We are a consumer toy brand, and our contract maker will build this for us. We want a small indoor helicopter that floats over a child's hand, sold as an impulse gift.

1. It rises from a hand or floor beneath it and holds about 300 mm above by itself. No steering is wanted, but it must not spin or tip over.
2. It also obeys start and stop from our infrared handset, 38 kHz carrier.
3. It looks like a helicopter with a cabin, tail and flashing lights.
4. It fits our box insert with blades and moving parts in any position: 230 mm long, 180 mm wide, 145 mm high.
5. Flying mass 20 g, so that a knock does not hurt.
6. One rechargeable 3.7 V lithium cell, about 3 W in hover, at least 5 minutes of hover per charge.
7. It charges at 5 V from our stock lead, which has a micro-USB (micro-B) plug. Allow 35 N of push on that plug. The rotors must not start while the lead is in.
8. Blades give way when they meet a finger or a chair. A held rotor must not overheat anything.
9. It survives falls from 1 m onto a wooden floor.
10. It meets EN 71 and IEC 62115 for toys.
11. 500,000 a year. This is a cheap product: after safety, cost decides.
12. The maker is a toy moulder with hand assembly benches and small presses. He cannot reliably fill walls thinner than 0.7 mm. Nobody will adjust or tune each toy on the line.

## Design

## What has to be lifted, and with what power

The goal is 20 g, but 0.7 mm walls cost mass. My estimate from the pieces is about 23 g, so I size for a weight of 0.023 × 9.81 = 0.226 N.

Two rotors of 161 mm sweep a 0.020 m² disc. The ideal hover power is √(0.226³ / (2 × 1.2 × 0.020)) = 0.49 W. Small thin blades reach perhaps half of the ideal, so the rotors need about 1 W. At 2,300 rpm (241 rad/s) that is 4.1 mN·m for the pair.

A 180 mm rotor would just fit the box and save a tenth of the power. It would also turn a fifth slower and need about 12% more torque. At the same gearing, motor current rises with torque and flight time falls. I stay at 161 mm.

The other load cases are a held rotor, a 1 m fall and a 35 N push on the charging plug.

## Staying upright without steering

| Choice | Taken | Alternative | Why it loses |
|---|---|---|---|
| Torque balance | Two opposed rotors on one mast | Main and tail rotor | Needs a second drive in the tail, matched to the first |
| Drive | One motor and a reversing idler | Two motors | Adds 2.65 g and buys only steering |
| Reduction 10:1 | Two stages, 8:20 and 9:36 | One stage, 8:80 | At module 0.3 the gear is 24.6 mm across; the case is 15 mm |
| Levelling | Weighted flybars | Gyro with actuators | More bought parts and set-up on the line |
| Blade root | Free hinge | Fixed blade | Passes every knock to the mast |

Each flybar stands 40° ahead of its blades and rocks their grip through two ball links. At the 32° teeter stop the grip has rocked 20°. A 3 × 2.6 mm steel slug in each end adds 0.14 g where it counts most.

The blades swing 93° each way on 2 mm pins, and spinning throws them straight. The lower pair has 1° more pitch, because it works in the upper rotor's wash and must take the same torque.

The rotors stand 32 mm apart. The heads pass each other only while the flybars tip less than 17°. At rest the bars can lie across each other, so the child must lay them level before switching on.

## Motor and gears in a 15 mm case

A 7 × 16 mm coreless motor gives 0.66 mN·m per ampere. Direct drive is out: 0.8 A makes only 0.53 mN·m. Through 10:1 at 85% it makes 4.5 mN·m against the 4.1 needed.

At 1.3 A it makes 7.3 mN·m, enough for about 1.7 times the weight at 3,000 rpm. Back-EMF and resistance then add up to 2.1 + 1.3 × 1.3 = 3.8 V, so full thrust needs a fresh cell.

With a rotor held, 3.7 V over 1.3 Ω gives 2.8 A and 1.85 mN·m. If one rotor takes all of it, its gear sees 18.5 mN·m, or 3.4 N at 5.4 mm radius. On a 1.2 mm face the tooth stress is about 3.4 / (1.2 × 0.3 × 0.3) = 31.5 MPa, or 36 MPa on a fresh cell's 4.2 V. Moist nylon yields near 45 MPa, and sooner when warm, so the teeth are not shown to bear repeated stalls. Notch and fatigue must be worked out, and the faces widened if they fall short.

The 9-tooth gear drives the lower 36-tooth gear directly and the upper one through an 18-tooth idler. The lower gear turns the 1.2 mm inner shaft and the upper rotor. The upper gear turns the 2 mm tube and the lower rotor.

All bearings are plain. Lift passes through the gear hubs to a brass bush, then through the retainer's shoulder into the case. The upper hub's skirt runs on the tube's end and centres the shaft there.

## Pieces, materials and processes

At 500,000 a year, moulding suits nearly everything.

| Pieces | Material | Process and what it asks |
|---|---|---|
| Case halves, side frames, boom with fin, tailplane, struts | PP | Moulded; 0.71 mm shell walls, draft |
| Canopy | PP | Moulded, pulled lengthwise; 0.7 mm wall |
| Blades, grips, flybars | PP | Moulded; tough in knocks |
| Gear frame, pinion, double gear, upper gear, links | PA6 | Moulded; lead-ins at the press fits |
| Retainer, idler, lower gear, hubs | Acetal | Moulded; the lower hub is moulded round the tube |
| Outer tube | Brass C260 | Sawn, slot and flat milled, nickel plated |
| Inner shaft | Spring stainless 301 | Wire, straightened and cut, foot ground, knurled |
| Bush | Brass C360 | Turned |
| Idler spindle | Stainless 304 | Cold headed |
| Flybar pins and weights | Steel C10C | Cold headed, blackened |
| Board | FR4 | Etched, drilled, parts soldered |
| Emitter sleeve; tape | PVC; foam | Cut; die-cut |

Both main gears run against the other plastic. The first stage is nylon on nylon and relies on a trace of grease.

Motor, cell, switch, emitter, sockets, plugs, screws and the gear pin are bought.

## Power, sensing and leads

A 75 mAh cell rated 20 C gives 1.5 A continuously, above the 1.3 A of full thrust, and 3 A for 5 s. The controller cuts the motor 0.3 s into a stall. Should it fail, the cell's protection opens at 1.8 A. With a trip at 2.5 A, a held rotor would go unnoticed below 2.5 × 1.3 = 3.25 V. An empty cell's 3.0 V still drives 3.0 / 1.3 = 2.3 A through a held motor, and full thrust takes 1.3 A; 1.8 A lies midway.

The board carries a downward infrared emitter, a 38 kHz receiver, lamps and the charger. Either the slide switch or a charging lead turns off the motor's supply.

Two leads run from the cell and two from the motor, inside the side frames. The cell's plug has two poles and the motor's three, so they cannot be swapped. No wire enters the mast or tail.

The charging socket stands between the board's rear ears, which pass the plug's push into the side frames.

## Building it by hand, and opening it again

1. Build each rotor head on its tube or shaft.
2. Press the bush and the idler's spindle, with the idler on it, into the retainer. Pass the tube down through it and press on the upper gear from below, then the shaft and the lower gear. An anvil backs each mast, so no bearing takes the press load.
3. Fit motor, pinion and double gear to the gear frame, then press on the retainer.
4. Close gearbox and boom between the case halves with two screws.
5. Tape in the cell, plug in the leads, and close the side frames round the board with three screws.
6. Clip on the tailplane, press in the struts, slide on the canopy and fix it with two screws.

Hubs, gears and the lower hub's height are set by stops or by the mould. A canopy sprung over pegs would come off by hand and bare the cell's front to a child. So a screw on each side holds it to the case, and only a tool opens it; its ribs in the side frames keep it from swinging about the screws. To reach board and plugs, the barbed struts must then be pulled out before the screwed frames come off.

## Check against the brief

| Need | Verdict |
|---|---|
| 300 mm height hold; no spin or tipping | To be tested. The centre of mass is estimated 1.8 mm ahead of the mast, so it may creep forward; the smaller cabin must bring it back. Nothing is trimmed on the line, so the test must cover the spread between mouldings |
| Handset | Receiver fitted for 38 kHz; to be tested |
| Cabin, tail, lights | Cabin and tail met; the lamps sit on the board, and how well they show is to be tested |
| 230 × 180 × 145 mm | Met: 209 mm with a blade forward, 161 mm, 128 mm with the upper flybar fully tipped |
| 20 g | Missed: about 23 g estimated, to be weighed. 3 g must come off. Canopy, fin and the frames' plates weigh only about 4 g together, case, boom and grips another 3 g, and most of their walls are already at 0.7 mm. So cabin, case and tail must get smaller, with the balance put right; whether that frees 3 of these 7 g must be added up first |
| 3 W hover | 0.8 A × 3.7 V = 2.96 W; no margin, to be tested |
| 5 minutes | 75 mAh / 0.8 A = 5.6 minutes with the whole charge used; to be tested. Five minutes take 67 mAh; if the cell gives less, it must grow or the current fall |
| Charging, no start on the lead | Micro-B socket and supply cut-off fitted; the 35 N push is to be tested |
| Yielding blades, held rotor | Blades fold and two cut-offs are fitted; heating to be tested, also with the cell nearly flat |
| 1 m fall | To be tested |
| EN 71, IEC 62115 | Two screws hold the canopy over the cell, so it opens only with a tool; whether a child can force it off, and all the rest, is to be tested |
| 500,000 a year, 0.7 mm walls | The processes suit the volume. The wall limit is missed in places: shells keep 0.7 mm, but some small features are thinner, down to 0.46 mm under the pinion's teeth. All five gears, whose teeth are thinner still, must be bought from a fine-gear moulder, at extra cost; the rest must grow to 0.7 mm |
| Low cost | Not costed; moulds, bought parts and bench time must be priced before release |

Besides the gear teeth, three weak spots remain. A start with crossed flybars is a stall, so the teeter stops must come in from 32° to under 17°; whether the bars still level the toy is then to be tested. The double gear's spacer passes the upper gear's tips with only 0.08 mm to spare, which the bearings' play can use up (0.06 mm at the pin, 0.025 mm in the bush), so those tips must be shortened, and the first mouldings need measuring there. And in a stall the upper gear's small keys are the most heavily loaded plastic in the drive: 18.5 / (2 × 0.85) = 10.9 N on each 0.3 × 0.7 mm flank, or 52 MPa. That is beyond moist nylon unless the press fit shares the load, so keys and slot must get deeper.

## To do next

The model that follows has neither the lighter shape nor the thicker spots yet, and all four steps hold up its release:

1. Have the cell's supplier confirm that every 1.8 A trip falls between 1.3 and 2.3 A, then hold a rotor with the cell nearly flat.
2. Redraw for 20 g and weigh.
3. Get a price for the five gears and thicken the other thin spots.
4. Redraw the teeter stops, the upper gear's tips and its keys, and work out the teeth.

design.py (build123d, millimetres) builds the pieces and their assembly, and ends with product, the parts list, where each made piece names the folder of its shop programs. Its other words: bodies: what moves as one, the first standing still; joins: how the copies of a body hold; joints: a tree, each at 0 in the pose drawn; after: joints that move first; holds_by: the pair that keeps a setting, or hand, or load; stops: copies that meet at the end of a range; loops: pins that close a linkage; couples: gears, screws, belts and cables; cables: drawn only; order: each copy with the way it comes from, and how far; show: about six seconds of the product at work; yearly: how many are made in a year; spec: the ratings, loads, sizes and flows of such a product; turn: leaves its place by turning; drives: what moves each axis; balances: it walks, flies, swims or balances. Part 1 of 2:

FILE: design.py
"""Coaxial induction toy helicopter: one motor, two rotors, two flybars. The mast is the z axis, the nose points to -x."""

import functools
import math
from itertools import accumulate

from build123d import *


LEFT, RIGHT = 1, -1  # the left side lies toward -y
LOWER, UPPER = 1, -1  # the lower rotor turns anticlockwise from above, the upper one clockwise
DRAFT, SHUT_OFF = 1, 4  # degrees; the second where the halves of a mould shut on each other
WALL, THIN_WALL, CANOPY_WALL = 0.8, 0.71, 0.7
PRESS, PIN_PRESS, MOTOR_PRESS = 0.05, 0.03, 0.09  # interference in a moulded hole; each such fit also has a knurl, a barb or a stop
PLAY, PIVOT_PLAY = 0.12, 0.2  # clearance of a plain bearing, and of a moulded pin in a moulded hole
FLOAT = 0.1  # end float
LEAD_IN, SMALL_LEAD_IN = 0.3, 0.15  # chamfers; the small one where the wall is thin or the seat is short

# Canopy. Rows: x, crown z, roof half width, sill half width, sill z, waist half width, waist z, keel z, fullness of the belly
CANOPY_ROWS = [
    (-66.4, 21.7, 0.5, 0.6, 21.3, 0.7, 21, 20.3, 0.56),
    (-65.8, 23.8, 1.6, 2.1, 22.2, 2.3, 21, 18.6, 0.58),
    (-64, 26.6, 2.5, 3.5, 23.6, 3.9, 21, 16.8, 0.62),
    (-60, 31, 3.7, 5.2, 25, 5.8, 20.8, 14.8, 0.66),
    (-54, 35.4, 4.9, 7, 26.6, 7.8, 20.6, 12.7, 0.7),
    (-48, 38.6, 5.8, 8.3, 28.8, 9.4, 20.6, 11, 0.73),
    (-44, 40.3, 6.3, 9, 30.2, 10.3, 20.6, 8, 0.76),
    (-34, 43.3, 7.3, 10.4, 33.6, 11.9, 21, 2, 0.84),
    (-25.4, 44.8, 7.8, 11, 36.4, 12.9, 22, -1.6, 0.91),
    (-23.4, 46, 8.5, 11.45, 36.9, 13.05, 22.2, -2.2, 0.92),
    (-18, 46.9, 9, 11.85, 37.7, 13.3, 23, -3, 0.94),
    (-15, 48.6, 9.8, 12.1, 38.2, 13.45, 24, -3.5, 0.95),
    (-9, 53, 10.6, 12.5, 39, 13.6, 25, -4, 0.96),
    (0, 56, 11.3, 12.85, 40, 13.8, 26, -4.5, 0.96),
    (13, 57.5, 11.8, 13.2, 41, 14.05, 27, -5, 0.96),
]
CANOPY_END = 11  # x of the wing tips
EAVES_OUT, EAVES_DOWN = 0.93, 0.21  # the crease between roof and side panes, as shares of the roof's half width and the cabin's height
CANOPY_SIDE = [(-70, 9.2, 0), (-18.6, 9.9, 1.5), (-17.4, 24, 6), (-2, 32.4, 8), (7, 34.6, 5), (CANOPY_END, 41, 5), (CANOPY_END, 47.2, 2), (-70, 48.3, 0)]  # x, z, corner radius
CANOPY_SCREW_AT, CANOPY_BOSS_D, CANOPY_BOSS_REACH = (-1.5, 35), 3, 12.4  # a screw on each side holds the canopy to a boss of the case
CANOPY_PAD = [(-16, 2.1), (0.2, 1.6)]  # x, half height of the flat inside the canopy that lies on the boss
RAIL_Z, RAIL_FROM, RAIL_TO, RAIL_Y, RAIL_T = 23, -42, -25, 8.7, 0.7  # ribs in the canopy that slide into the side frames

# Gear case
CASE_HALF, CASE_EDGE_R = 7.5, 1.5
CASE_FLOOR, CASE_TOP = 22.3, 45.3
CASE_OUTLINE = [(-4.5, CASE_FLOOR, 2), (9, CASE_FLOOR, 3), (19.5, 28.8, 1), (27.2, 28.8, 4), (27.2, 37.2, 4), (21, 37.2, 1), (11.5, 41.8, 2), (9.3, 41.8, 0.6),
                (8.3, CASE_TOP, 2), (-7.3, CASE_TOP, 2), (-7.3, 29, 1.7), (-4.5, 29, 0.6)]
VENTS, VENT_W = [(11.4, 34, 3.4), (8.9, 30.6, 8.4), (10.8, 27.6, 4.2)], 1  # x, z, length
PIP_AT, PIP_D, PIP_H = (1.8, 41.4), 2.6, 0.4  # round pad on each side, under the neck
BOOM_Z = 33
CASE_SCREWS = [(-8.8, 42.6), (16.5, BOOM_Z)]  # driven from the right
SPIGOT_D, SPIGOT_SEAT, SPIGOT_PLAY = 2.55, 0.7, 0.1  # the left half's screw bosses enter the right half's; the rear one carries the boom's eye
SCREW_D, SCREW_L, SCREW_HEAD_D, SCREW_HEAD_H, SCREW_PILOT, SCREW_CLEAR = 1.4, 6, 2.7, 1.15, 1.1, 1.55
SMALL_SCREW_D, SMALL_SCREW_L, SMALL_HEAD_D, SMALL_HEAD_H, SMALL_PILOT, SMALL_CLEAR, SMALL_SEAT = 1.2, 3.5, 2.3, 1, 0.95, 1.35, 0.9  # in the grips, the side frames and the canopy
BOSS_D, BOOM_BOSS_D, WELL_D, SMALL_WELL_D, SCREW_SEAT, REAR_SEAT, LUG_D, LUG_REACH = 3, 3.5, 2.9, 2.5, 2.2, 3, 4.1, 5
FRAME_SCREW_AT, FRAME_POST_AT, FRAME_POST_D, FRAME_PIN_D, FRAME_PIN_L = (22.6, 31.8), (-2.2, 24.4), 2.1, 1.5, 1.8  # the screw in each frame's round recess, and the locating post

# Side frames
FRAME_PLAN = [(-29, 9.2), (-6, 12.3), (8, 11.7), (26, 8.9)]  # x, half width outside: a bow and a straight
FRAME_OUTLINE = [(-28, 13.8, 1), (-20, 12, 2), (-11, 12, 8), (0, 9.7, 22), (7.8, 12, 1), (15.2, 12, 2), (26, 33, 2.2), (21.6, 35, 2.2), (12.4, 25.9, 1.5), (-4.5, 25.9, 1.5),
                 (-7, 27.3, 1.5), (-17, 27.3, 3), (-28, 25.4, 1)]
FRAME_WINDOWS = [[(-15, 20.8, 1), (-6.4, 20, 0.6), (-6.4, 25.4, 0.6), (-15, 25.4, 1)], [(3.4, 13, 0.5), (7.2, 13, 0.5), (7.2, 20.6, 0.5), (3.4, 20.2, 1)],
                 [(-12.8, 18.6, 0.4), (-7, 14.8, 2), (-2.6, 16.8, 0.7)]]
NOSE_WINDOW = [(-26.4, 17.6, 1), (-21.6, 17.6, 1), (-21.6, 21.4, 1), (-26.4, 21.4, 1)]  # it lightens the frame under the canopy
FRAME_SLOTS = [(-0.4, 18, 4.6, 2.5, 90), (12.6, 18.9, 4.8, 1, 0), (16.8, 24.8, 2.8, 1, 10), (19.2, 27.4, 2.4, 1.1, 20), (17.6, 20.6, 5.4, 0.8, 63)]  # x, z, length, width, angle
TRACK, SKID_D, SKID_FROM, SKID_TO, CUFF_D, CUFF_L = 34, 1.6, -24, 17, 2.1, 5.8
LEG_TOP, LEG_T = 12.4, 1.1
LEGS = [(-17.2, 5.2, -19.3, 3.3), (10.6, 5, 8.3, 3.2)]  # x and width at the top, x and width at the skid
STRUT_PAD_AT, STRUT_PAD_D, STRUT_PAD_Y = (14.1, 16), 3.6, 11.6
TIE_AT, TIE_D = (-18.3, 19), 4.4  # the tube through which a screw ties the frames together
USB_X = -12.2  # the charging socket stands between the board's rear ears, which take the plug's push
LUG_X, LUG_W, LUG_H, EAR_W, EAR_L = (-24.5, USB_X), 3.6, 2.6, 2, 1.2  # pockets for the board's ears
REST_Y, REST_T, REST_H, REST_TIP = 1.8, 0.7, 3, 1.2  # rib of the left frame under the motor

# Tail
BOOM_D, BOOM_END, BOOM_EYE_D, FIN_CUFF_FROM, FIN_CUFF_D = 2.4, 104.5, 4.1, 99, 2.6
FIN_T, FIN_RIB_D, FIN_RIB_END = 1.5, 1.9, 114.5  # the fin's thickness trims the aircraft against canopy and cell
FIN_OUTLINE = [(102.8, 33.9, 0), (103.6, 32, 0), (125, 2.6, 0.8), (129, 2.6, 1.3), (116.9, 33, 1), (120.2, 41.8, 1.2), (112.6, 41.8, 2)]
FIN_WINDOW = [(111, 27, 0.3), (120.4, 13.6, 0.3), (116, 27, 0.3)]
TAILPLANE_X, TAILPLANE_T, TAILPLANE_DROOP, TAILPLANE_PEG_D, SADDLE_X, SADDLE_L, SADDLE_WRAP = 82.5, 0.9, 6, 1.2, -0.5, 7, 0.85
TAILPLANE_HALF = [(-7.6, 0, 0.8), (0.2, 15.9, 1.6), (7.2, 15.9, 1.2), (4, 0, 1)]
STRUT_D, STRUT_KNOB_D, STRUT_KNOB_L, STRUT_CUFF_D, STRUT_CUFF_L = 1.4, 2.4, 1.5, 1.7, 4
STRUT_PIN_D, STRUT_PIN_L, BARB_D, BARB_L = 1.4, 1.8, 1.5, 0.6
STRUT_LUG_AT, STRUT_LUG_D, STRUT_LUG_HALF, STRUT_EAR_T = (75.5, 30.9), 3.2, 1.6, 0.8

# Drive: 8 to 20 and 9 to 36 teeth, 10 : 1 to each rotor, in two stages that fit the narrow case
MODULE, PRESSURE_ANGLE, THINNING, SHIFT = 0.3, 20, 0.03, 0.4
PULL_IN = 0.04  # the centres stand this much closer, as the teeth push the gears apart by their bearings' play
PINION_TEETH, WHEEL_TEETH, SMALL_TEETH, IDLER_TEETH, MAIN_TEETH = 8, 20, 9, 18, 36
FACE, GEAR_HUB_D, GEAR_WINDOW_D, GEAR_WINDOWS = 1.2, 3.6, 1.8, 6
MOTOR_D, MOTOR_L, MOTOR_SHAFT_D, MOTOR_SHAFT_L, MOTOR_NOSE_D = 7, 16, 1, 3, 2.5
MOTOR_HOLES, MOTOR_HOLE_REACH, MOTOR_HOLE_D, MOTOR_PEG_L = 3, 2.3, 0.9, 0.5  # pegs of the gear frame enter these holes in the can's face, and take its torque
DECK_Z, WHEEL_Z, LOWER_GEAR_Z, IDLER_Z, UPPER_GEAR_Z, RETAINER_Z = 30.1, 32.6, 34.3, 36.2, 37.9, 39.7  # undersides; gears that overlap stay 0.35 apart or more, at rest and in flight
PINION_Z, PINION_HUB_D, PINION_HUB_L, PINION_FACE = 31.1, 2.3, 1.3, 1.4
GEAR_HUB_L, GEAR_FLOOR = 2.3, 0.6
SMALL_TOP, SPACER_D = 37.4, 2.1
DOUBLE_GEAR_AZIMUTH = -12
PIN_D, PIN_L, PIN_Z, PIN_CHAMFER, PIN_BOSS_D = 1, 10, 30.7, 0.1, 2.6
SPINDLE_COLLAR_D, SPINDLE_COLLAR_T, FOOT_BOSS_TOP = 1.7, 0.5, 32.2
POSTS, POST_D, POST_PIN_D = [(-4.9, 5.2), (-4.9, -5.2), (10.5, -4.5)], 2.2, 1.3
DECK_OUTLINE = [(-6.15, -6.5, 1.1), (-3.7, -6.5, 1.1), (-2.2, -4.2, 1), (7.4, -4.2, 1), (9.2, -5.9, 1), (11.8, -5.9, 1.2), (11.8, -2.8, 1.5), (9.4, 4.2, 1.5), (-2.2, 4.2, 1), (-3.7, 6.5, 1.1), (-6.15, 6.5, 1.1)]
CUP_SEAT, CUP_LEAD_IN, CUP_FOOT_W, DECK_RIB_T, DECK_RIB_H = 3.6, 0.4, 2.6, 1.2, 1.1
TONGUE_END, TONGUE_W = -20, 6  # the cell hangs under this tongue of the gear frame
RETAINER_T, NECK_D, NECK_TOP, SHOULDER_D = 0.9, 3.7, 49.6, 4.8
RETAINER_WINDOW_AT, RETAINER_WINDOW = (-4.3, 0), (1.8, 6)
BUSH_D, BUSH_L, BUSH_FLANGE_D, BUSH_FLANGE_T, BUSH_BORE, BUSH_CHAMFER = 3, 2.4, 3.8, 0.4, 2.05, 0.15
TUBE_D, TUBE_WALL, TUBE_L = 2, 0.3, 53
SLOT_W, SLOT_L, KEY_H = 1, 1.3, 0.7  # two keys of the upper gear lie in a slot across the tube's foot
FLAT_DEPTH, FLAT_L = 0.1, 3  # the lower hub is moulded over this flat of the tube
SHAFT_D, SHAFT_L, SHAFT_Z, SHAFT_CHAMFER = 1.2, 67.5, PIN_Z, 0.15
FOOT_D, SHOULDER_SINK = 1, 0.3  # the shaft's foot is ground down; its shoulder stops the lower gear, inside the gear's hub

# Rotor heads
ROTOR_Z = {LOWER: 61.5, UPPER: 93.5}
FLYBAR_RISE, FLYBAR_LEAD, TEETER_STOP = 9.5, 40, 32
HUB_R, HUB_BELOW, HUB_ABOVE, HUB_DRAFT, HUB_SEAT = 1.95, 5, {LOWER: 12.5, UPPER: 11.4}, 0.7, 4.5
HUB_FLOOR, HUB_CORE_D, SKIRT_GAP = 1, 1.6, 0.7  # in the upper hub: the floor on the shaft's end, the hollow over it, and the room over the tube's end
TRUNNION_D, COLLAR_D, GRIP_TRUNNION_REACH = 1.2, 2.2, 4.2
PIVOT_D, PIVOT_L, PIVOT_HEAD_D, PIVOT_HEAD_H, PIVOT_BOSS_D = 1, 2.7, 1.6, 0.3, 2.6  # each flybar teeters on two knurled pins
GRIP_HALF, GRIP_END_R, GRIP_GAP, GRIP_T, GRIP_OPENING = 4.3, 2.7, 1.6, 0.9, (5.5, 6.3)
GRIP_BLOCK_HALF, GRIP_PAD, GRIP_POCKET_AT, GRIP_POCKET = 3.1, (7.4, 3.2, 0.3), (6.4, 2.2), (5.4, 1.1)
GRIP_SCREW_X, GRIP_BOSS_Z = 7.2, -2.8
BLADE_PIVOT, BLADE_PIN_D, BLADE_PIN_SEAT = 13.8, 2, 0.45
BALL_REACH, BALL_D, STALK_D = 7.8, 1.9, 0.9
LINK_EYE_D, LINK_EYE_T, LINK_SHANK_D, LINK_MOUTH = 3.2, 1.2, 1.1, 1.75
WEIGHT_REACH, WEIGHT_D, WEIGHT_H, WEIGHT_CROWN = 40.5, 8.4, 3.8, 0.6
BAR_ROWS = [(2.4, 5.2, 2.5), (6.8, 2.5, 1.9), (WEIGHT_REACH, 1.7, 1.6)]  # x, width and height of the oval arm, which flares into the ring
SLUG_D, SLUG_L, SLUG_CHAMFER = 3, 2.6, 0.25  # knurled
BOB_CORE_D, BOB_CORE_H, BOB_RIB_T = 6.5, 3.7, 1.2  # each bob is cored from below, round its slug, but for a rib in line with the arm
RING_HALF, RING_INSIDE, RING_WALL, RING_H, EYE_D, EYE_REACH = 3.4, 2.25, 1.3, 2.6, 3.2, 3.8
ARCH_H, ARCH_T, ARCH_W = 9.6, 1, 1.5

# Blade, about its pin, leading edge toward +y on the lower rotor. Camber rows: x, thickness, heights of the middle surface at CAMBER_Y
BLADE_EYE_R, BLADE_ROOT_T, BLADE_T, BLADE_NECK = 3.1, 1.4, THIN_WALL, 3.6
BLADE_PLAN = [(0, -BLADE_EYE_R, 0), (6.2, -BLADE_EYE_R, 7), (11.6, -14.6, 2.5), (66.6, -10.4, 2), (64.6, -0.3, 3.5), (5.2, 4.7, 2), (BLADE_NECK, BLADE_EYE_R, 0), (0, BLADE_EYE_R, 0)]
CAMBER_Y = (8, -5, -18)
CAMBER_ROWS = [(-6, BLADE_ROOT_T, (0, 0, 0)), (BLADE_NECK, BLADE_ROOT_T, (0, 0, 0)), (8, BLADE_T, (1.3, 0.1, -6.5)), (70, BLADE_T, (-0.4, 0.2, -6.2))]
EXTRA_PITCH = {LOWER: 1, UPPER: 0}  # degrees: the lower rotor works in the upper one's wash, and must take the same torque

# Electrics
BOARD_FROM, BOARD_TO, BOARD_W, BOARD_T, BOARD_Z = -34, -2, 14, 0.8, 15
EMITTER_X, EMITTER_STANDOFF, EMITTER_D, EMITTER_RIM_D, EMITTER_PITCH, LEAD_HOLE = -30, 3, 3, 3.8, 2.54, 0.9
SLEEVE_D, SLEEVE_BORE, SLEEVE_L = 4.75, 3.75, 9.4
SWITCH_X, SWITCH_SIZE, SWITCH_LEVER, SWITCH_TRAVEL, SWITCH_PITCH = -18.3, (8.5, 3.7, 3.5), (2, 1.5, 2), 2, 2.5
USB_SIZE, USB_LEGS, USB_LEG_HOLE = (7.5, 2.5, 5), 7.15, 1.35
USB_PITCH, USB_ROWS, USB_HOLE = 0.65, (-0.22, 0.78), 0.44
SOCKET_X, SOCKET_Y, SOCKET_SIZE, SOCKET_PITCH, SOCKET_BACK = -6.2, 4.15, (4.2, 4.5, 1.4), 1.2, 2  # Pico-EZmate, 2 poles; each further pole adds a pitch to the width
PLUG_SIZE, PLUG_Z = (3.2, 3.8, 1.2), 0.35
CELL_POLES, MOTOR_POLES = 2, 3  # the motor's middle pole is empty, so the leads cannot be swapped, and the cell's plug cannot bridge the motor's poles
CELL_X, CELL_SIZE, CELL_CAP_L = -17.7, (20, 13, 5), 3
TAPE_X, TAPE_SIZE, TAPE_R = -14.5, (11, TONGUE_W, 1), 1
WIRE_D, LEAD_Y = 0.6, 10  # the leads run inside the side frames

GRIP_AZIMUTH = {LOWER: -27, UPPER: 60}
TEETER = {LOWER: 31, UPPER: -28}
BLADE_LAG = {LOWER: (19, 6), UPPER: (48, 75)}


def sin(degrees):
    return math.sin(math.radians(degrees))


def cos(degrees):
    return math.cos(math.radians(degrees))


def tan(degrees):
    return math.tan(math.radians(degrees))


def polar(r, degrees):
    return Vector(r * cos(degrees), r * sin(degrees))


def azimuth(way):
    return math.degrees(math.atan2(way.Y, way.X))


def centre_distance(a, b):
    return MODULE * ((a + b) / 2 + SHIFT * (min(a, b) < 12)) - PULL_IN


DOUBLE_GEAR_AT = polar(centre_distance(SMALL_TEETH, MAIN_TEETH), DOUBLE_GEAR_AZIMUTH)
MOTOR_AT = Vector(DOUBLE_GEAR_AT.X - math.sqrt(centre_distance(PINION_TEETH, WHEEL_TEETH) ** 2 - DOUBLE_GEAR_AT.Y**2), 0)
IDLER_REACH = centre_distance(IDLER_TEETH, MAIN_TEETH)
IDLER_AT = polar(IDLER_REACH, DOUBLE_GEAR_AZIMUTH + math.degrees(math.acos(
    (DOUBLE_GEAR_AT.length**2 + IDLER_REACH**2 - centre_distance(SMALL_TEETH, IDLER_TEETH) ** 2) / (2 * DOUBLE_GEAR_AT.length * IDLER_REACH))))
THRUST_Z = LOWER_GEAR_Z + GEAR_HUB_L + FLOAT / 2  # the upper gear's hub runs on the lower gear's
TUBE_Z = THRUST_Z + GEAR_FLOOR
TUBE_SEAT = UPPER_GEAR_Z + FACE - TUBE_Z
FOOT_L = LOWER_GEAR_Z + GEAR_HUB_L - SHOULDER_SINK - SHAFT_Z
FLAT_Z = ROTOR_Z[LOWER] + FLYBAR_RISE / 2
SPINDLE_Z, SPINDLE_COLLAR_Z = PIN_Z + FLOAT, IDLER_Z - FLOAT / 2 - SPINDLE_COLLAR_T
IDLER_BOSS_Z = UPPER_GEAR_Z + FACE + 2 * FLOAT
CUP_Z = CASE_FLOOR + THIN_WALL + FLOAT
SHOULDER_Z = CASE_TOP - THIN_WALL - FLOAT
GRIP_BLOCK = BLADE_PIVOT - BLADE_EYE_R - 0.15
BLADE_STOP = 180 - math.degrees(math.atan2(GRIP_BLOCK_HALF, BLADE_PIVOT - GRIP_BLOCK) + math.asin(BLADE_EYE_R / math.hypot(GRIP_BLOCK_HALF, BLADE_PIVOT - GRIP_BLOCK)))
RING_SLOT = (HUB_R - (FLYBAR_RISE - 2.6) * tan(HUB_DRAFT) + RING_H / 2 * sin(TEETER_STOP)) / cos(TEETER_STOP)  # the slot's end meets the hub at the teeter stop
STRUT_RUN = Vector(STRUT_LUG_AT) - Vector(STRUT_PAD_AT)
BOTTOM = (Align.CENTER, Align.CENTER, Align.MIN)
TOP = (Align.CENTER, Align.CENTER, Align.MAX)
UP, DOWN, FROM_LEFT, FROM_RIGHT = [0, 0, 1], [0, 0, -1], [0, -1, 0], [0, 1, 0]


def outline(corners):
    """A flat face through corners (x, y, radius)."""
    face = Face(Wire.make_polygon([corner[:2] for corner in corners]))
    for x, y, radius in corners:
        if radius:
            face = face.fillet_2d(radius, [face.vertices().sort_by_distance((x, y, 0))[0]])
    return face if face.normal_at().Z > 0 else -face


def rod(start, end, d, d_end=None):
    """A round rod, or a cone if its end has another diameter."""
    start, way = Vector(start), Vector(end) - Vector(start)
    plane = Plane(start, z_dir=way)
    return Solid.make_cone(d / 2, d_end / 2, way.length, plane) if d_end and d_end != d else Solid.make_cylinder(d / 2, way.length, plane)


def stud(at, start, end, d, draft=0.0):
    """A rod across the body at (x, z), from start to end on the left of the middle plane; with draft it narrows toward its end."""
    return rod((at[0], -start, at[1]), (at[0], -end, at[1]), d, d - 2 * abs(end - start) * tan(draft))


def funnel(mouth, way, d, size=LEAD_IN):
    """The lead-in at the mouth of a hole of diameter d that runs along way."""
    return rod(mouth, Vector(mouth) + Vector(way) * size, d + 2 * size, d)


def bezier(controls, t):
    while len(controls) > 1:
        controls = [a + (b - a) * t for a, b in zip(controls, controls[1:])]
    return controls[0]


def eased(rows, count):
    """Rows at even steps, on curves that pass through the given ones and never overshoot them."""
    steps = [math.hypot(b[0] - a[0], b[1] - a[1]) for a, b in zip(rows, rows[1:])]
    rates = [[(v - u) / step for u, v in zip(a, b)] for a, b, step in zip(rows, rows[1:], steps)]
    slopes = [rates[0], *([2 * p * q / (p + q) if p * q > 0 else 0 for p, q in zip(a, b)] for a, b in zip(rates, rates[1:])), rates[-1]]
    starts, out = [0, *accumulate(steps)], []
    for i in range(count):
        s = starts[-1] * i / (count - 1)
        k = max(k for k in range(len(steps)) if starts[k] <= s)
        t, h = (s - starts[k]) / steps[k], steps[k]
        out.append([(1 + 2 * t) * (1 - t) ** 2 * a + t * (1 - t) ** 2 * h * p + t * t * (3 - 2 * t) * b + t * t * (t - 1) * h * q
                    for a, b, p, q in zip(rows[k], rows[k + 1], slopes[k], slopes[k + 1])])
    return out


EAVES, SILL = 5, 9  # their places among the points of a half section


def canopy_half_section(x, crown, roof, sill, sill_z, waist, waist_z, keel, full):
    """Points from the crown over the eaves, the sill and the waist to the keel."""
    top = [Vector(x, 0, crown), Vector(x, 0.55 * roof, crown), Vector(x, EAVES_OUT * roof, crown - EAVES_DOWN * (crown - sill_z))]
    pane = [top[-1], Vector(x, 0.45 * top[-1].Y + 0.55 * sill, (top[-1].Z + sill_z) / 2), Vector(x, sill, sill_z)]
    flank = [pane[-1], Vector(x, waist, waist_z + 0.6 * (sill_z - waist_z)), Vector(x, waist, waist_z)]
    belly = [flank[-1], Vector(x, waist, waist_z + full * (keel - waist_z)), Vector(x, full * waist, keel), Vector(x, 0, keel)]
    return [bezier(curve, k / count) for curve, count in ((top, EAVES), (pane, SILL - EAVES), (flank, 5), (belly, 8)) for k in range(count)] + [belly[-1]]


@functools.cache
def canopy_body(wall=0.0):
    """The canopy's whole skin as one solid, or with wall the room inside it."""
    grid, sections = [canopy_half_section(*row) for row in eased(CANOPY_ROWS, 52)], []
    for i in range(2 * bool(wall), len(grid)):
        half, before, after = [], grid[max(i - 1, 0)], grid[min(i + 1, len(grid) - 1)]
        for k, point in enumerate(grid[i]):
            along = (point - grid[i][k - 1]).normalized() + (grid[i][k + 1] - point).normalized() if 0 < k < len(before) - 1 else Vector(0, -1 if k else 1, 0)
            out, lengthwise = Vector(0, -along.Z, along.Y).normalized(), after[k] - before[k]
            mitre = 2 / along.length if k == EAVES else 1
            half.append(point - out * wall * mitre * math.hypot(1, lengthwise.dot(out) / lengthwise.X) + Vector(wall * (i == len(grid) - 1), 0, 0))
        other = [Vector(p.X, -p.Y, p.Z) for p in half]
        roof, hull = other[EAVES:0:-1] + half[: EAVES + 1], half[SILL:] + other[-2 : SILL - 1 : -1]
        curves = (roof, half[EAVES : SILL + 1], hull, other[SILL : EAVES - 1 : -1])
        sections.append(Wire([Edge.make_spline(points, parameters=list(range(len(points)))) for points in curves]))
    return Solid.make_loft(sections)


def canopy_side():
    """The canopy's outline from the side, which opens it at the mast, the belly and the back."""
    return Solid.extrude(Plane.XZ.offset(-30) * outline(CANOPY_SIDE), (0, -60, 0))


def canopy_rails():
    """Two ribs that thin toward the back, each from its edge out into the wall."""
    lean, rails = (RAIL_TO - RAIL_FROM) * tan(0.6), []
    for side in (LEFT, RIGHT):
        ends = [Wire.make_polygon([(x, side * y, RAIL_Z + way * (RAIL_T / 2 + more)) for y, way in ((RAIL_Y - more, -1), (20, -1), (20, 1), (RAIL_Y - more, 1))])
                for x, more in ((2 * RAIL_FROM - RAIL_TO, 2 * lean), (RAIL_TO, 0))]
        rails.append(Solid.make_loft(ends, ruled=True))
    return rails


def canopy_pads():
    """Flats for the case's bosses. They run forward into the wall, so that the mould's core draws out to the back."""
    corners = ((CANOPY_BOSS_REACH, -1), (20, -1), (20, 1), (CANOPY_BOSS_REACH, 1))
    return [Solid.make_loft([Wire.make_polygon([(x, side * y, CANOPY_SCREW_AT[1] + way * half) for y, way in corners]) for x, half in CANOPY_PAD], ruled=True)
            for side in (LEFT, RIGHT)]


def canopy_holes():
    """For each screw a hole, and a flat seat for its head."""
    return [stud(CANOPY_SCREW_AT, side * start, side * 40, d) for side in (LEFT, RIGHT)
            for start, d in ((CASE_HALF, SMALL_CLEAR), (CANOPY_BOSS_REACH + WALL, SMALL_WELL_D))]


@functools.cache
def canopy_room():
    return canopy_body(CANOPY_WALL).cut(*canopy_rails(), *canopy_pads())


def make_canopy():
    with BuildPart() as canopy:
        add(canopy_body())
        add(canopy_room(), mode=Mode.SUBTRACT)
        add(canopy_side(), mode=Mode.INTERSECT)
        add(canopy_holes(), mode=Mode.SUBTRACT)
    return canopy.part


def case_block(wall=0.0):
    """The left half of the case as a solid, or with wall the room inside it."""
    with BuildPart() as block:
        with BuildSketch(Plane.XZ):
            add(outline(CASE_OUTLINE))
            if wall:
                offset(amount=-wall)
        extrude(amount=CASE_HALF - wall, taper=DRAFT)
        fillet(block.faces().sort_by(Axis.Y)[0].edges(), CASE_EDGE_R - wall)
    return block.part


def tongue_notch():
    """It is closest at the tongue's edge, and widens toward the seam."""
    reach = TONGUE_W / 2 + FLOAT
    ends = [(y, DECK_Z + WALL / 2, WALL / 2 + FLOAT + (y + reach) * tan(SHUT_OFF)) for y in (-reach, reach)]
    corners = [(y, z - half, 0) for y, z, half in ends] + [(y, z + half, 0) for y, z, half in ends[::-1]]
    return Solid.extrude(Plane.YZ.offset(DECK_OUTLINE[0][0] - 2.8) * outline(corners), (4, 0, 0))


def case_notches():
    """Where neck, motor, boom and the cell's tongue pass through the seam."""
    return [rod((0, 0, CASE_TOP - 2), (0, 0, CASE_TOP + 2), NECK_D + PLAY), rod(MOTOR_AT + (0, 0, CASE_FLOOR - 2), MOTOR_AT + (0, 0, CASE_FLOOR + 2), MOTOR_D + FLOAT),
            rod((FRAME_SCREW_AT[0], 0, BOOM_Z), (FRAME_SCREW_AT[0] + 7, 0, BOOM_Z), BOOM_D + PLAY), tongue_notch()]


def case_well():
    return stud(CASE_SCREWS[1], CASE_HALF + 1, REAR_SEAT, WELL_D + 0.2, DRAFT)


def spigot_sockets():
    """In the right half's bosses, each with its lead-in."""
    d, faces = SPIGOT_D + SPIGOT_PLAY, list(zip(CASE_SCREWS, (0, BOOM_D / 2)))
    return [stud(at, face, face + SPIGOT_SEAT, d) + funnel((at[0], -face, at[1]), (0, -1, 0), d, SMALL_LEAD_IN) for at, face in faces]


def case_half(side):
    front, rear = CASE_SCREWS
    inside = CASE_HALF - THIN_WALL
    with BuildPart() as case:
        add(case_block())
        add(stud(front, 0, LUG_REACH if side == LEFT else SCREW_SEAT, LUG_D, DRAFT))  # lug for the front screw
        add(case_block(THIN_WALL), mode=Mode.SUBTRACT)
        add(stud(rear, inside + 0.2, BOOM_D / 2, BOOM_BOSS_D if side == LEFT else WELL_D + 2 * THIN_WALL + 0.2, DRAFT))  # boss that clamps the boom
        add(stud(CANOPY_SCREW_AT, CASE_HALF - 0.2, CANOPY_BOSS_REACH, CANOPY_BOSS_D, DRAFT))  # boss for the canopy's screw
        add(stud(FRAME_SCREW_AT, inside + 0.2, CASE_HALF + SMALL_SEAT - SMALL_SCREW_L - 0.2, 2.1 * SMALL_SCREW_D))  # boss for the side frame's screw
        add(stud(FRAME_SCREW_AT, BOOM_D, CASE_HALF + 1, SMALL_PILOT), mode=Mode.SUBTRACT)
        add(stud(FRAME_POST_AT, inside + 0.2, CASE_HALF - FRAME_PIN_L - 0.2, FRAME_PIN_D + 2 * THIN_WALL))  # socket for the side frame
        add(stud(FRAME_POST_AT, 0, CASE_HALF + 1, FRAME_PIN_D + PLAY), mode=Mode.SUBTRACT)
        add(stud(CANOPY_SCREW_AT, CASE_HALF - 1, CANOPY_BOSS_REACH + 1, SMALL_PILOT), mode=Mode.SUBTRACT)
        add(rod((PIP_AT[0], -CASE_HALF, PIP_AT[1]), (PIP_AT[0], -CASE_HALF - PIP_H, PIP_AT[1]), PIP_D, PIP_D - 2 * PIP_H))
        with BuildSketch(Plane.XZ.offset(CASE_HALF)):
            for x, z, length in VENTS:
                with Locations((x, z)):
                    SlotOverall(length, VENT_W)
        extrude(amount=-THIN_WALL, mode=Mode.SUBTRACT)
        add(case_notches(), mode=Mode.SUBTRACT)
        if side == LEFT:
            for at, face, floor in ((front, 0, LUG_REACH - 0.6), (rear, BOOM_D / 2, inside - 0.4)):
                tip = FLOAT - face - SPIGOT_SEAT
                add(stud(at, face, tip, SPIGOT_D))
                chamfer([e for e in case.edges().filter_by(GeomType.CIRCLE) if abs(e.arc_center.Y + tip) < 1e-4], SMALL_LEAD_IN)
                add(stud(at, tip, floor, SCREW_PILOT), mode=Mode.SUBTRACT)
        else:
            add([stud(at, 0, CASE_HALF, SCREW_CLEAR) for at in CASE_SCREWS] + [case_well(), *spigot_sockets()], mode=Mode.SUBTRACT)
    return case.part


def make_left_case():
    return case_half(LEFT)


def make_right_case():
    return mirror(case_half(RIGHT), Plane.XZ)


def frame_inside(depth=0.0):
    """All that lies further in than depth under the left frame's outer face."""
    nose, bow, crease, tail = [(x, depth - y) for x, y in FRAME_PLAN]
    with BuildPart() as inside:
        with BuildSketch():
            with BuildLine():
                ThreePointArc(nose, bow, crease)
                Polyline(crease, tail, (tail[0], 10), (nose[0], 10), nose)
            make_face()
        extrude(amount=CASE_TOP)
    return inside.part


def frame_y(x):
    """Half the width over the frames' outer faces at x."""
    line = Wire([Edge.make_three_point_arc(*FRAME_PLAN[:3]), Edge.make_line(*FRAME_PLAN[2:])])
    return line.closest_points(Edge.make_line((x, 0), (x, TRACK)))[0].Y


def leg(top_x, top_w, foot_x, foot_w):
    def section(x, w, z, outer, t):
        return Wire.make_polygon([(x + a * w / 2, -outer(x + a * w / 2) + b * t, z) for a, b in ((-1, 0), (1, 0), (1, 1), (-1, 1))])

    foot = [section(foot_x, foot_w, z, lambda x: (TRACK + LEG_T) / 2, LEG_T) for z in (CUFF_D / 2, CUFF_D + 0.1)]
    top = [section(top_x, top_w, z, lambda x: frame_y(x) + 0.1, LEG_T + 0.1) for z in (LEG_TOP - 0.5, LEG_TOP + 0.5)]
    return Solid.make_loft(foot + top, ruled=True)


def frame_wells(side):
    return [stud(TIE_AT, TRACK / 2, SCREW_SEAT if side == RIGHT else SCREW_L - SCREW_SEAT + 0.2, WELL_D + 0.25, 0.6),
            stud(FRAME_SCREW_AT, TRACK / 2, CASE_HALF + SMALL_SEAT, SMALL_WELL_D)]


def motor_rest():
    """It ends just under the can's rim, so that a hard landing cannot shake the motor out of its pocket."""
    top, reach = DECK_Z - MOTOR_L - FLOAT, TRACK / 2 - REST_Y
    lean = reach * tan(0.6)
    ends = [Wire.make_polygon([(MOTOR_AT.X - 1 + way * (REST_T / 2 + more), -y, z) for way, z in ((-1, top - high), (1, top - high), (1, top + more), (-1, top + more))])
            for y, high, more in ((REST_Y, REST_TIP, 0), (TRACK / 2, REST_H + 1, lean))]
    return Solid.make_loft(ends, ruled=True)


def side_frame(side):
    skid_y, skid_z = -TRACK / 2, CUFF_D / 2
    with BuildPart() as inner:  # what stands on the inner face
        add(stud(TIE_AT, 0, TRACK / 2, TIE_D, -0.6))
        with BuildSketch(Plane.XZ.offset(BOARD_W / 2 + FLOAT)):  # lugs for the board
            with Locations(*[(x, BOARD_Z + BOARD_T / 2) for x in LUG_X]):
                RectangleRounded(LUG_W, LUG_H, 0.5)
        extrude(amount=TRACK / 2, taper=-DRAFT)
        with BuildSketch(Plane.XZ.offset(BOARD_W / 2 + FLOAT)):  # a web leads the push of the charging plug into the tie
            SlotArc(Edge.make_line((LUG_X[1] - 1, BOARD_Z + BOARD_T + 0.4), (TIE_AT[0] + 1.2, TIE_AT[1] - 1.2)), THIN_WALL)
        extrude(amount=TRACK / 2, taper=-0.6)
        with BuildSketch(Plane.XZ.offset(BOARD_W / 2)):  # the lugs' pockets take the board's ears, and are cored down to the plate
            with Locations(*[(x, BOARD_Z + BOARD_T / 2) for x in LUG_X]):
                Rectangle(EAR_W + PIVOT_PLAY, BOARD_T + PIVOT_PLAY)
        extrude(amount=TRACK / 2 - BOARD_W / 2 + 1, taper=0.6, mode=Mode.SUBTRACT)
        add(stud(FRAME_POST_AT, TRACK / 2, CASE_HALF, FRAME_POST_D + 0.3, DRAFT))
        add(stud(FRAME_SCREW_AT, TRACK / 2, CASE_HALF, SMALL_WELL_D + 2 * THIN_WALL))
        if side == LEFT:
            add(motor_rest())
        add(frame_inside(THIN_WALL / 2), mode=Mode.INTERSECT)
    with BuildPart() as frame:
        with BuildSketch(Plane.XZ):
            add(outline(FRAME_OUTLINE))
            for corners in (*FRAME_WINDOWS, NOSE_WINDOW):
                add(outline(corners), mode=Mode.SUBTRACT)
            for x, z, length, width, angle in FRAME_SLOTS:
                with Locations((x, z)):
                    SlotOverall(length, width, angle, mode=Mode.SUBTRACT)
            with Locations((RAIL_TO + 0.3, RAIL_Z)):  # notch for the canopy's rib
                Rectangle(8, RAIL_T + 0.2, align=(Align.MAX, Align.CENTER), mode=Mode.SUBTRACT)
        extrude(amount=TRACK)
        add(frame_inside(), mode=Mode.INTERSECT)
        add(frame_inside(THIN_WALL), mode=Mode.SUBTRACT)
        add(inner.part)
        add([leg(*sizes) for sizes in LEGS])
        add(rod((SKID_FROM + SKID_D / 2, skid_y, skid_z), (SKID_TO - SKID_D / 2, skid_y, skid_z), SKID_D))
        with Locations(*[Location((x, skid_y, skid_z), (0, 90, 0)) for x in (SKID_FROM + SKID_D / 2, SKID_TO - SKID_D / 2)]):
            Sphere(SKID_D / 2)
        add([rod((x - CUFF_L / 2, skid_y, skid_z), (x + CUFF_L / 2, skid_y, skid_z), CUFF_D) for _, _, x, _ in LEGS])
        add(stud(STRUT_PAD_AT, frame_y(STRUT_PAD_AT[0]) - THIN_WALL / 2, STRUT_PAD_Y, STRUT_PAD_D))
        add(stud(FRAME_POST_AT, CASE_HALF, CASE_HALF - FRAME_PIN_L, FRAME_PIN_D))
        chamfer([e for e in frame.edges().filter_by(GeomType.CIRCLE) if abs(e.arc_center.Y + CASE_HALF - FRAME_PIN_L) < 1e-4], 0.3)
        add([stud(FRAME_SCREW_AT, 0, TRACK, SMALL_CLEAR), stud(STRUT_PAD_AT, 0, TRACK, STRUT_PIN_D - PIN_PRESS), *frame_wells(side)], mode=Mode.SUBTRACT)
        add(stud(TIE_AT, 0, TRACK, SCREW_PILOT if side == LEFT else SCREW_CLEAR), mode=Mode.SUBTRACT)
    return frame.part


def make_left_frame():
    return side_frame(LEFT)


def make_right_frame():
    return mirror(side_frame(RIGHT), Plane.XZ)


def strut_gap():
    """The room between the boom's two ears, in which the struts' barbs catch."""
    return Pos(STRUT_LUG_AT[0], 0, BOOM_Z - BOOM_D / 2 + 0.05) * Box(2 * STRUT_LUG_D, 2 * (STRUT_LUG_HALF - STRUT_EAR_T), BOOM_Z, align=TOP)


def make_tail_boom():
    eye, gap = CASE_SCREWS[1], strut_gap()
    with BuildPart() as tail:
        with BuildSketch(Plane.XZ):  # upright fin
            add(outline(FIN_OUTLINE))
            add(outline(FIN_WINDOW), mode=Mode.SUBTRACT)
        extrude(amount=FIN_T / 2, both=True)
        with BuildSketch(Plane.XY.offset(BOOM_Z)):  # boom, cuff and the rib that runs out on the fin
            Polygon((eye[0], 0), (FIN_RIB_END, 0), (FIN_RIB_END - 1, FIN_RIB_D / 2), (BOOM_END + 1, FIN_RIB_D / 2), (BOOM_END - 1, FIN_CUFF_D / 2), (FIN_CUFF_FROM, FIN_CUFF_D / 2),
                    (FIN_CUFF_FROM, BOOM_D / 2), (eye[0] + 4, BOOM_D / 2), (eye[0] + 2, BOOM_D / 2 - 0.2), (eye[0], BOOM_D / 2 - 0.2), align=None)
        revolve(axis=Axis((0, 0, BOOM_Z), (1, 0, 0)))
        add(stud(eye, -BOOM_D / 2, BOOM_D / 2, BOOM_EYE_D))
        with BuildSketch(Plane.XZ):  # ears for the struts
            SlotCenterPoint((STRUT_LUG_AT[0], STRUT_LUG_AT[1] + 0.6), STRUT_LUG_AT, STRUT_LUG_D)
        extrude(amount=STRUT_LUG_HALF, both=True)
        add(gap, mode=Mode.SUBTRACT)
        add(rod((TAILPLANE_X, 0, BOOM_Z), (TAILPLANE_X, 0, BOOM_Z + BOOM_D / 2 + TAILPLANE_T + 0.1), TAILPLANE_PEG_D))
        add([stud(eye, -BOOM_D, BOOM_D, SPIGOT_D + SPIGOT_PLAY), stud(STRUT_LUG_AT, -BOOM_D, BOOM_D, STRUT_PIN_D - PIN_PRESS)], mode=Mode.SUBTRACT)
    return tail.part


def tailplane_under(height):
    """All that lies under the tailplane's drooping surface, whose ridge is at that height over the boom's axis."""
    span = 30
    ridge = [(0, height), (span, height - span * tan(TAILPLANE_DROOP)), (span, -span), (-span, -span), (-span, height - span * tan(TAILPLANE_DROOP))]
    return Solid.extrude(Plane.YZ.offset(-span) * outline([(y, z, 0) for y, z in ridge]), (2 * span, 0, 0))


def saddle_bore():
    return rod((-20, 0, 0), (20, 0, 0), BOOM_D + 0.02)


def make_tailplane():
    under = BOOM_D / 2
    with BuildPart() as tailplane:
        with BuildSketch():
            add(outline(TAILPLANE_HALF + [(x, -y, r) for x, y, r in TAILPLANE_HALF[-2:0:-1]]))
        extrude(amount=5, both=True)
        add(tailplane_under(under + TAILPLANE_T), mode=Mode.INTERSECT)
        add(tailplane_under(under), mode=Mode.SUBTRACT)
        with Locations((SADDLE_X, 0, -SADDLE_WRAP)):  # the saddle clips round the boom, past its middle
            Box(SADDLE_L, BOOM_D + 2 * THIN_WALL, SADDLE_WRAP + under + TAILPLANE_T / 2, align=BOTTOM)
        add(saddle_bore(), mode=Mode.SUBTRACT)
        Cylinder((TAILPLANE_PEG_D + PLAY) / 2, 10, mode=Mode.SUBTRACT)  # the peg keeps it level
    return tailplane.part


def make_strut():
    ends = [(0, STRUT_PAD_Y), (STRUT_RUN.length, STRUT_LUG_HALF)]
    with BuildPart() as strut:
        front, rear = [Vector(x, -y - STRUT_KNOB_L / 2 - 0.15, 0) for x, y in ends]
        add([rod(front, rear, STRUT_D), rod(rear + (front - rear).normalized() * STRUT_CUFF_L, rear, STRUT_CUFF_D)])
        for (x, y), shank in zip(ends, (STRUT_PIN_L, STRUT_EAR_T + FLOAT)):
            with BuildSketch(Plane((x, -y, 0))):  # knob, pin and barb
                Polygon((0, shank + BARB_L), (0, -STRUT_KNOB_L - 0.3), (STRUT_KNOB_D / 2 - 0.3, -STRUT_KNOB_L - 0.3), (STRUT_KNOB_D / 2, -STRUT_KNOB_L), (STRUT_KNOB_D / 2, 0),
                        (STRUT_PIN_D / 2, 0), (STRUT_PIN_D / 2, shank), (BARB_D / 2, shank + 0.1), (STRUT_PIN_D / 2 - 0.15, shank + BARB_L), align=None)
            revolve(axis=Axis((x, 0, 0), (0, 1, 0)))
    return strut.part


def gear_face(teeth):
    """Involute teeth, the first along +x. Small pinions are shifted out and their tips shortened."""
    shift = SHIFT * (teeth < 12)
    pitch = MODULE * teeth / 2
    base, root, tip = pitch * cos(PRESSURE_ANGLE), pitch + MODULE * (shift - 1.25), pitch + MODULE * (shift + (0.85 if shift else 1))
    involute = lambda r: math.degrees(math.tan(math.acos(base / r)) - math.acos(base / r))
    thickness = MODULE * (math.pi / 2 + 2 * shift * tan(PRESSURE_ANGLE)) - THINNING
    half = lambda r: math.degrees(thickness / (2 * pitch)) + involute(pitch) - involute(max(r, base))
    start = max(base, root + 0.05)
    radii, edges = (start, (start + tip) / 2, tip), []
    for k in range(teeth):
        at, step = 360 * k / teeth, 360 / teeth
        rising, falling = [polar(r, at - half(r)) for r in radii], [polar(r, at + half(r)) for r in radii[::-1]]
        gap = [polar(root, at + half(start)), polar(root, at + step - half(start)), polar(start, at + step - half(start))]
        edges += [Edge.make_three_point_arc(*rising), Edge.make_line(rising[-1], falling[0]), Edge.make_three_point_arc(*falling),
                  *(Edge.make_line(a, b) for a, b in zip([falling[-1], *gap], gap))]
    return Face(Wire(edges))


def make_pinion():
    """Its blind bore bottoms on the end of the motor's shaft."""
    bore = MOTOR_SHAFT_D - PIN_PRESS
    with BuildPart() as pinion:
        Cylinder(PINION_HUB_D / 2, PINION_HUB_L, align=BOTTOM)
        extrude(Plane.XY.offset(PINION_HUB_L) * gear_face(PINION_TEETH), PINION_FACE)
        Cylinder(bore / 2, DECK_Z + MOTOR_SHAFT_L - PINION_Z, align=BOTTOM, mode=Mode.SUBTRACT)
        add(funnel((0, 0, 0), UP, bore, SMALL_LEAD_IN), mode=Mode.SUBTRACT)
    return pinion.part


def make_double_gear():
    with BuildPart() as gear:
        extrude(gear_face(WHEEL_TEETH), FACE)
        extrude(Plane.XY.offset(FACE) * gear_face(SMALL_TEETH), SMALL_TOP - WHEEL_Z - FACE)
        Cylinder(SPACER_D / 2, RETAINER_Z - FLOAT - WHEEL_Z, align=BOTTOM)  # sets the end float under the retainer
        Hole((PIN_D + PLAY) / 2)
        add(funnel((0, 0, 0), UP, PIN_D + PLAY, SMALL_LEAD_IN), mode=Mode.SUBTRACT)
    return gear.part


def make_idler():
    """It runs on its spindle, between the collar and the retainer."""
    with BuildPart() as idler:
        extrude(gear_face(IDLER_TEETH), UPPER_GEAR_Z + FACE - IDLER_Z)
        Hole((PIN_D + PLAY) / 2)
        add(funnel((0, 0, 0), UP, PIN_D + PLAY, SMALL_LEAD_IN), mode=Mode.SUBTRACT)
    return idler.part


def main_gear(hub_l):
    with BuildPart() as gear:
        extrude(gear_face(MAIN_TEETH), FACE)
        with PolarLocations((GEAR_HUB_D / 2 + MODULE * (MAIN_TEETH / 2 - 1.25)) / 2 - 0.2, GEAR_WINDOWS):
            Hole(GEAR_WINDOW_D / 2)
        Cylinder(GEAR_HUB_D / 2, hub_l, align=BOTTOM)
    return gear.part


def make_lower_gear():
    """The shaft enters at the hub's end, until its shoulder meets the counterbore's floor."""
    sink = SHAFT_D + PLAY
    with BuildPart() as gear:
        add(main_gear(GEAR_HUB_L))
        with Locations((0, 0, GEAR_HUB_L)):
            CounterBoreHole((FOOT_D - PIN_PRESS) / 2, sink / 2, SHOULDER_SINK)
        add(funnel((0, 0, GEAR_HUB_L), DOWN, sink, SMALL_LEAD_IN), mode=Mode.SUBTRACT)
    return gear.part


def make_upper_gear():
    """It is fitted hub down. The tube bottoms on the floor of its seat, and its slot takes the two keys."""
    bore = TUBE_D - PRESS
    with BuildPart() as gear:
        add(main_gear(TUBE_SEAT + GEAR_FLOOR))
        Cylinder(bore / 2, TUBE_SEAT, align=BOTTOM, mode=Mode.SUBTRACT)
        with Locations((0, 0, TUBE_SEAT)):
            Box(TUBE_D + 0.4, SLOT_W - FLOAT, KEY_H, align=TOP)
        Hole(TUBE_D / 2 - TUBE_WALL)
        add(funnel((0, 0, 0), UP, bore, SMALL_LEAD_IN), mode=Mode.SUBTRACT)
    return gear.part

def make_gear_frame():
    deck_top = DECK_Z + WALL
    with BuildPart() as frame:
        extrude(Plane.XY.offset(DECK_Z) * outline(DECK_OUTLINE), WALL)
        with BuildSketch(Plane.XY.offset(DECK_Z)):  # tongue for the cell
            with Locations((TONGUE_END / 2, 0)):
                RectangleRounded(-TONGUE_END, TONGUE_W, 1)
        extrude(amount=WALL)
        add(rod(MOTOR_AT + (0, 0, deck_top), MOTOR_AT + (0, 0, CUP_Z), MOTOR_D + 2 * WALL + 0.3, MOTOR_D + 2 * WALL + 0.15))  # motor cup
        with Locations(MOTOR_AT + (0, 0, DECK_Z - CUP_SEAT - CUP_LEAD_IN)), GridLocations(MOTOR_D + CUP_FOOT_W, 0, 2, 1):  # two feet of it stand on the case's floor
            Box(MOTOR_D, 2 * MOTOR_D, MOTOR_L, align=TOP, mode=Mode.SUBTRACT)
        for x, y in POSTS:
            add(rod((x, y, deck_top), (x, y, RETAINER_Z), POST_D + 0.2, POST_D))
            add(rod((x, y, RETAINER_Z), (x, y, RETAINER_Z + RETAINER_T + LEAD_IN), POST_PIN_D))
        chamfer(frame.edges().group_by(Axis.Z)[-1], LEAD_IN)
        with BuildSketch(Plane.XY.offset(deck_top)):  # ribs from the posts to the bearings
            for post, boss in zip(POSTS, ((0, 0), (0, 0), DOUBLE_GEAR_AT)):
                SlotCenterPoint((Vector(post) + Vector(boss)) / 2, post, DECK_RIB_T)
        extrude(amount=DECK_RIB_H)
        for at, top, bore in ((Vector(), FOOT_BOSS_TOP, FOOT_D + PLAY), (DOUBLE_GEAR_AT, WHEEL_Z - FLOAT, PIN_D - PIN_PRESS), (IDLER_AT, FOOT_BOSS_TOP, PIN_D + PLAY)):
            add(rod(at + (0, 0, deck_top), at + (0, 0, top), PIN_BOSS_D))
            add([rod(at + (0, 0, PIN_Z), at + (0, 0, top), bore), funnel(at + (0, 0, top), DOWN, bore)], mode=Mode.SUBTRACT)
        with BuildSketch(Plane.XZ.shift_origin(MOTOR_AT)):  # pocket: a straight press seat for the can, with a lead-in
            seat = (MOTOR_D - MOTOR_PRESS) / 2
            Polygon((0, CUP_Z), (seat + 0.25, CUP_Z), (seat + 0.2, DECK_Z - CUP_SEAT - CUP_LEAD_IN), (seat, DECK_Z - CUP_SEAT), (seat, DECK_Z), (MOTOR_NOSE_D / 2 + PLAY / 2, DECK_Z), (MOTOR_NOSE_D / 2 + PLAY / 2, deck_top), (0, deck_top), align=None)
        revolve(axis=Axis(MOTOR_AT, (0, 0, 1)), mode=Mode.SUBTRACT)
        with Locations(MOTOR_AT + (0, 0, DECK_Z)), PolarLocations(MOTOR_HOLE_REACH, MOTOR_HOLES):  # pegs against the motor's torque
            Cone(MOTOR_HOLE_D / 2 - FLOAT, MOTOR_HOLE_D / 2 - FLOAT / 2, MOTOR_PEG_L, align=TOP)
    return frame.part


def make_retainer():
    top = RETAINER_Z + RETAINER_T
    with BuildPart() as retainer:
        extrude(Plane.XY.offset(RETAINER_Z) * outline(DECK_OUTLINE), RETAINER_T)
        with BuildSketch(Plane.XZ):  # neck, with the shoulder that carries the lift into the case
            Polygon((0, top), (SHOULDER_D / 2 + 0.06, top), (SHOULDER_D / 2, SHOULDER_Z), (NECK_D / 2, SHOULDER_Z), (NECK_D / 2 - 0.06, NECK_TOP), (0, NECK_TOP), align=None)
        revolve(axis=Axis.Z)
        with BuildSketch(Plane.XZ):  # seat of the bush, relief, and the tube's upper bearing
            seat, land = RETAINER_Z + BUSH_L - BUSH_FLANGE_T + FLOAT, (TUBE_D + PLAY) / 2
            Polygon((0, RETAINER_Z), ((BUSH_D - PRESS) / 2, RETAINER_Z), ((BUSH_D - PRESS) / 2, seat), (land + 0.1, seat), (land, NECK_TOP - 2.5), (land, NECK_TOP), (0, NECK_TOP), align=None)
        revolve(axis=Axis.Z, mode=Mode.SUBTRACT)
        with Locations(*[(x, y, top) for x, y in POSTS]):
            Hole((POST_PIN_D - PRESS) / 2)
        with BuildSketch(Plane.XY.offset(RETAINER_Z)):
            with Locations(RETAINER_WINDOW_AT):
                RectangleRounded(*RETAINER_WINDOW, 0.8)
        extrude(amount=RETAINER_T, mode=Mode.SUBTRACT)
        with Locations(DOUBLE_GEAR_AT + (0, 0, top), IDLER_AT + (0, 0, top)):  # caps that keep the pins in
            Cone(PIN_BOSS_D / 2 + 0.1, PIN_BOSS_D / 2 - 0.5, RETAINER_T + FLOAT, align=BOTTOM)
        add(rod(IDLER_AT + (0, 0, IDLER_BOSS_Z), IDLER_AT + (0, 0, RETAINER_Z), PIN_BOSS_D))
        # The gear pin slides into its hole; the idler's spindle is pressed to the bottom of its own
        for at, mouth, floor, bore in ((DOUBLE_GEAR_AT, RETAINER_Z, PIN_Z + PIN_L + 2 * FLOAT, PIN_D + PLAY), (IDLER_AT, IDLER_BOSS_Z, SPINDLE_Z + PIN_L, PIN_D - PIN_PRESS)):
            add([rod(at + (0, 0, mouth), at + (0, 0, floor), bore), funnel(at + (0, 0, mouth), UP, bore)], mode=Mode.SUBTRACT)
        add([funnel((x, y, RETAINER_Z), UP, POST_PIN_D - PRESS, SMALL_LEAD_IN) for x, y in POSTS], mode=Mode.SUBTRACT)
        add([funnel((0, 0, RETAINER_Z), UP, BUSH_D - PRESS, SMALL_LEAD_IN), funnel((0, 0, NECK_TOP), DOWN, 2 * land)], mode=Mode.SUBTRACT)
    return retainer.part


def make_bush():
    with BuildPart() as bush:
        Cylinder(BUSH_FLANGE_D / 2, BUSH_FLANGE_T, align=BOTTOM)
        Cylinder(BUSH_D / 2, BUSH_L, align=BOTTOM)
        chamfer(bush.edges().group_by(Axis.Z)[-1], BUSH_CHAMFER)
        Hole(BUSH_BORE / 2)
        add(funnel((0, 0, BUSH_L), DOWN, BUSH_BORE, BUSH_CHAMFER), mode=Mode.SUBTRACT)
    return bush.part


def tube_flat():
    """What is milled off the tube for the flat, about the flat's middle."""
    return Pos(TUBE_D / 2 - FLAT_DEPTH, 0, 0) * Box(TUBE_D, TUBE_D, FLAT_L, align=(Align.MIN, Align.CENTER, Align.CENTER), mode=Mode.PRIVATE)


def make_outer_tube():
    """Nothing stands proud of its drawn skin, so it passes neck and bush."""
    with BuildPart() as tube:
        Cylinder(TUBE_D / 2, TUBE_L, align=BOTTOM)
        Hole(TUBE_D / 2 - TUBE_WALL)
        add(Pos(0, 0, FLAT_Z - TUBE_Z) * tube_flat(), mode=Mode.SUBTRACT)
        with BuildSketch(Plane.YZ):
            SlotOverall(2 * SLOT_L, SLOT_W, 90)
        extrude(amount=TUBE_D, both=True, mode=Mode.SUBTRACT)
    return tube.part


def make_inner_shaft():
    """It is knurled under the upper hub and, on its foot, under the lower gear; the foot's knurl is thinner than the shaft, and passes the tube."""
    with BuildPart() as shaft:
        Cylinder(FOOT_D / 2, FOOT_L, align=BOTTOM)
        with Locations((0, 0, FOOT_L)):
            Cylinder(SHAFT_D / 2, SHAFT_L - FOOT_L, align=BOTTOM)
        for end in (0, -1):
            chamfer(shaft.edges().filter_by(GeomType.CIRCLE).group_by(Axis.Z)[end], SHAFT_CHAMFER)
    return shaft.part


def hub_hollow():
    """The upper hub is cored from the top, down to the floor over the shaft."""
    return rod((0, 0, SHAFT_Z + SHAFT_L + HUB_FLOOR - ROTOR_Z[UPPER]), (0, 0, HUB_ABOVE[UPPER]), HUB_CORE_D, HUB_CORE_D + 0.15)


def hub(hand):
    """The grip rocks at z = 0; the flybar's pins lie along x."""
    top, span = HUB_ABOVE[hand], polar(1, hand * (90 - FLYBAR_LEAD))
    collar, boss = GRIP_OPENING[0] / 2 - FLOAT, RING_INSIDE - FLOAT
    with BuildPart() as barrel:
        with BuildSketch(Plane.XZ):
            Polygon((0, -HUB_BELOW), (HUB_R - HUB_BELOW * tan(HUB_DRAFT), -HUB_BELOW), (HUB_R, 0), (HUB_R - top * tan(HUB_DRAFT), top), (0, top), align=None)
        revolve(axis=Axis.Z)
        add([rod(span * -collar, span * collar, COLLAR_D), rod(span * -GRIP_TRUNNION_REACH, span * GRIP_TRUNNION_REACH, TRUNNION_D)])
        add(rod((-boss, 0, FLYBAR_RISE), (boss, 0, FLYBAR_RISE), PIVOT_BOSS_D))
        with Locations(*[Plane((way * boss, 0, FLYBAR_RISE), z_dir=(way, 0, 0)) for way in (1, -1)]):
            CounterSinkHole((PIVOT_D + PLAY) / 2, (PIVOT_D + PLAY) / 2 + SMALL_LEAD_IN, boss, 90)
    return barrel.part


def make_lower_hub():
    """It is moulded round the tube, so the mould sets its height."""
    with BuildPart() as barrel:
        add(hub(LOWER))
        add(rod((0, 0, -HUB_BELOW), (0, 0, HUB_ABOVE[LOWER]), TUBE_D) - Pos(0, 0, FLAT_Z - ROTOR_Z[LOWER]) * tube_flat(), mode=Mode.SUBTRACT)
    return barrel.part


def make_upper_hub():
    """Its blind seat bottoms on the end of the inner shaft; its skirt is the top bearing, round the tube's end."""
    seat, skirt = (SHAFT_D - PIN_PRESS) / 2, (TUBE_D + PLAY) / 2
    roof, shaft_end = TUBE_Z + TUBE_L + SKIRT_GAP - ROTOR_Z[UPPER], SHAFT_Z + SHAFT_L - ROTOR_Z[UPPER]
    with BuildPart() as barrel:
        add(hub(UPPER))
        with BuildSketch(Plane.XZ):
            Polygon((0, -HUB_BELOW), (skirt + LEAD_IN, -HUB_BELOW), (skirt, LEAD_IN - HUB_BELOW), (skirt, roof), (seat + LEAD_IN, roof), (seat, shaft_end - HUB_SEAT), (seat, shaft_end), (0, shaft_end), align=None)
        revolve(axis=Axis.Z, mode=Mode.SUBTRACT)
        add(hub_hollow(), mode=Mode.SUBTRACT)
    return barrel.part
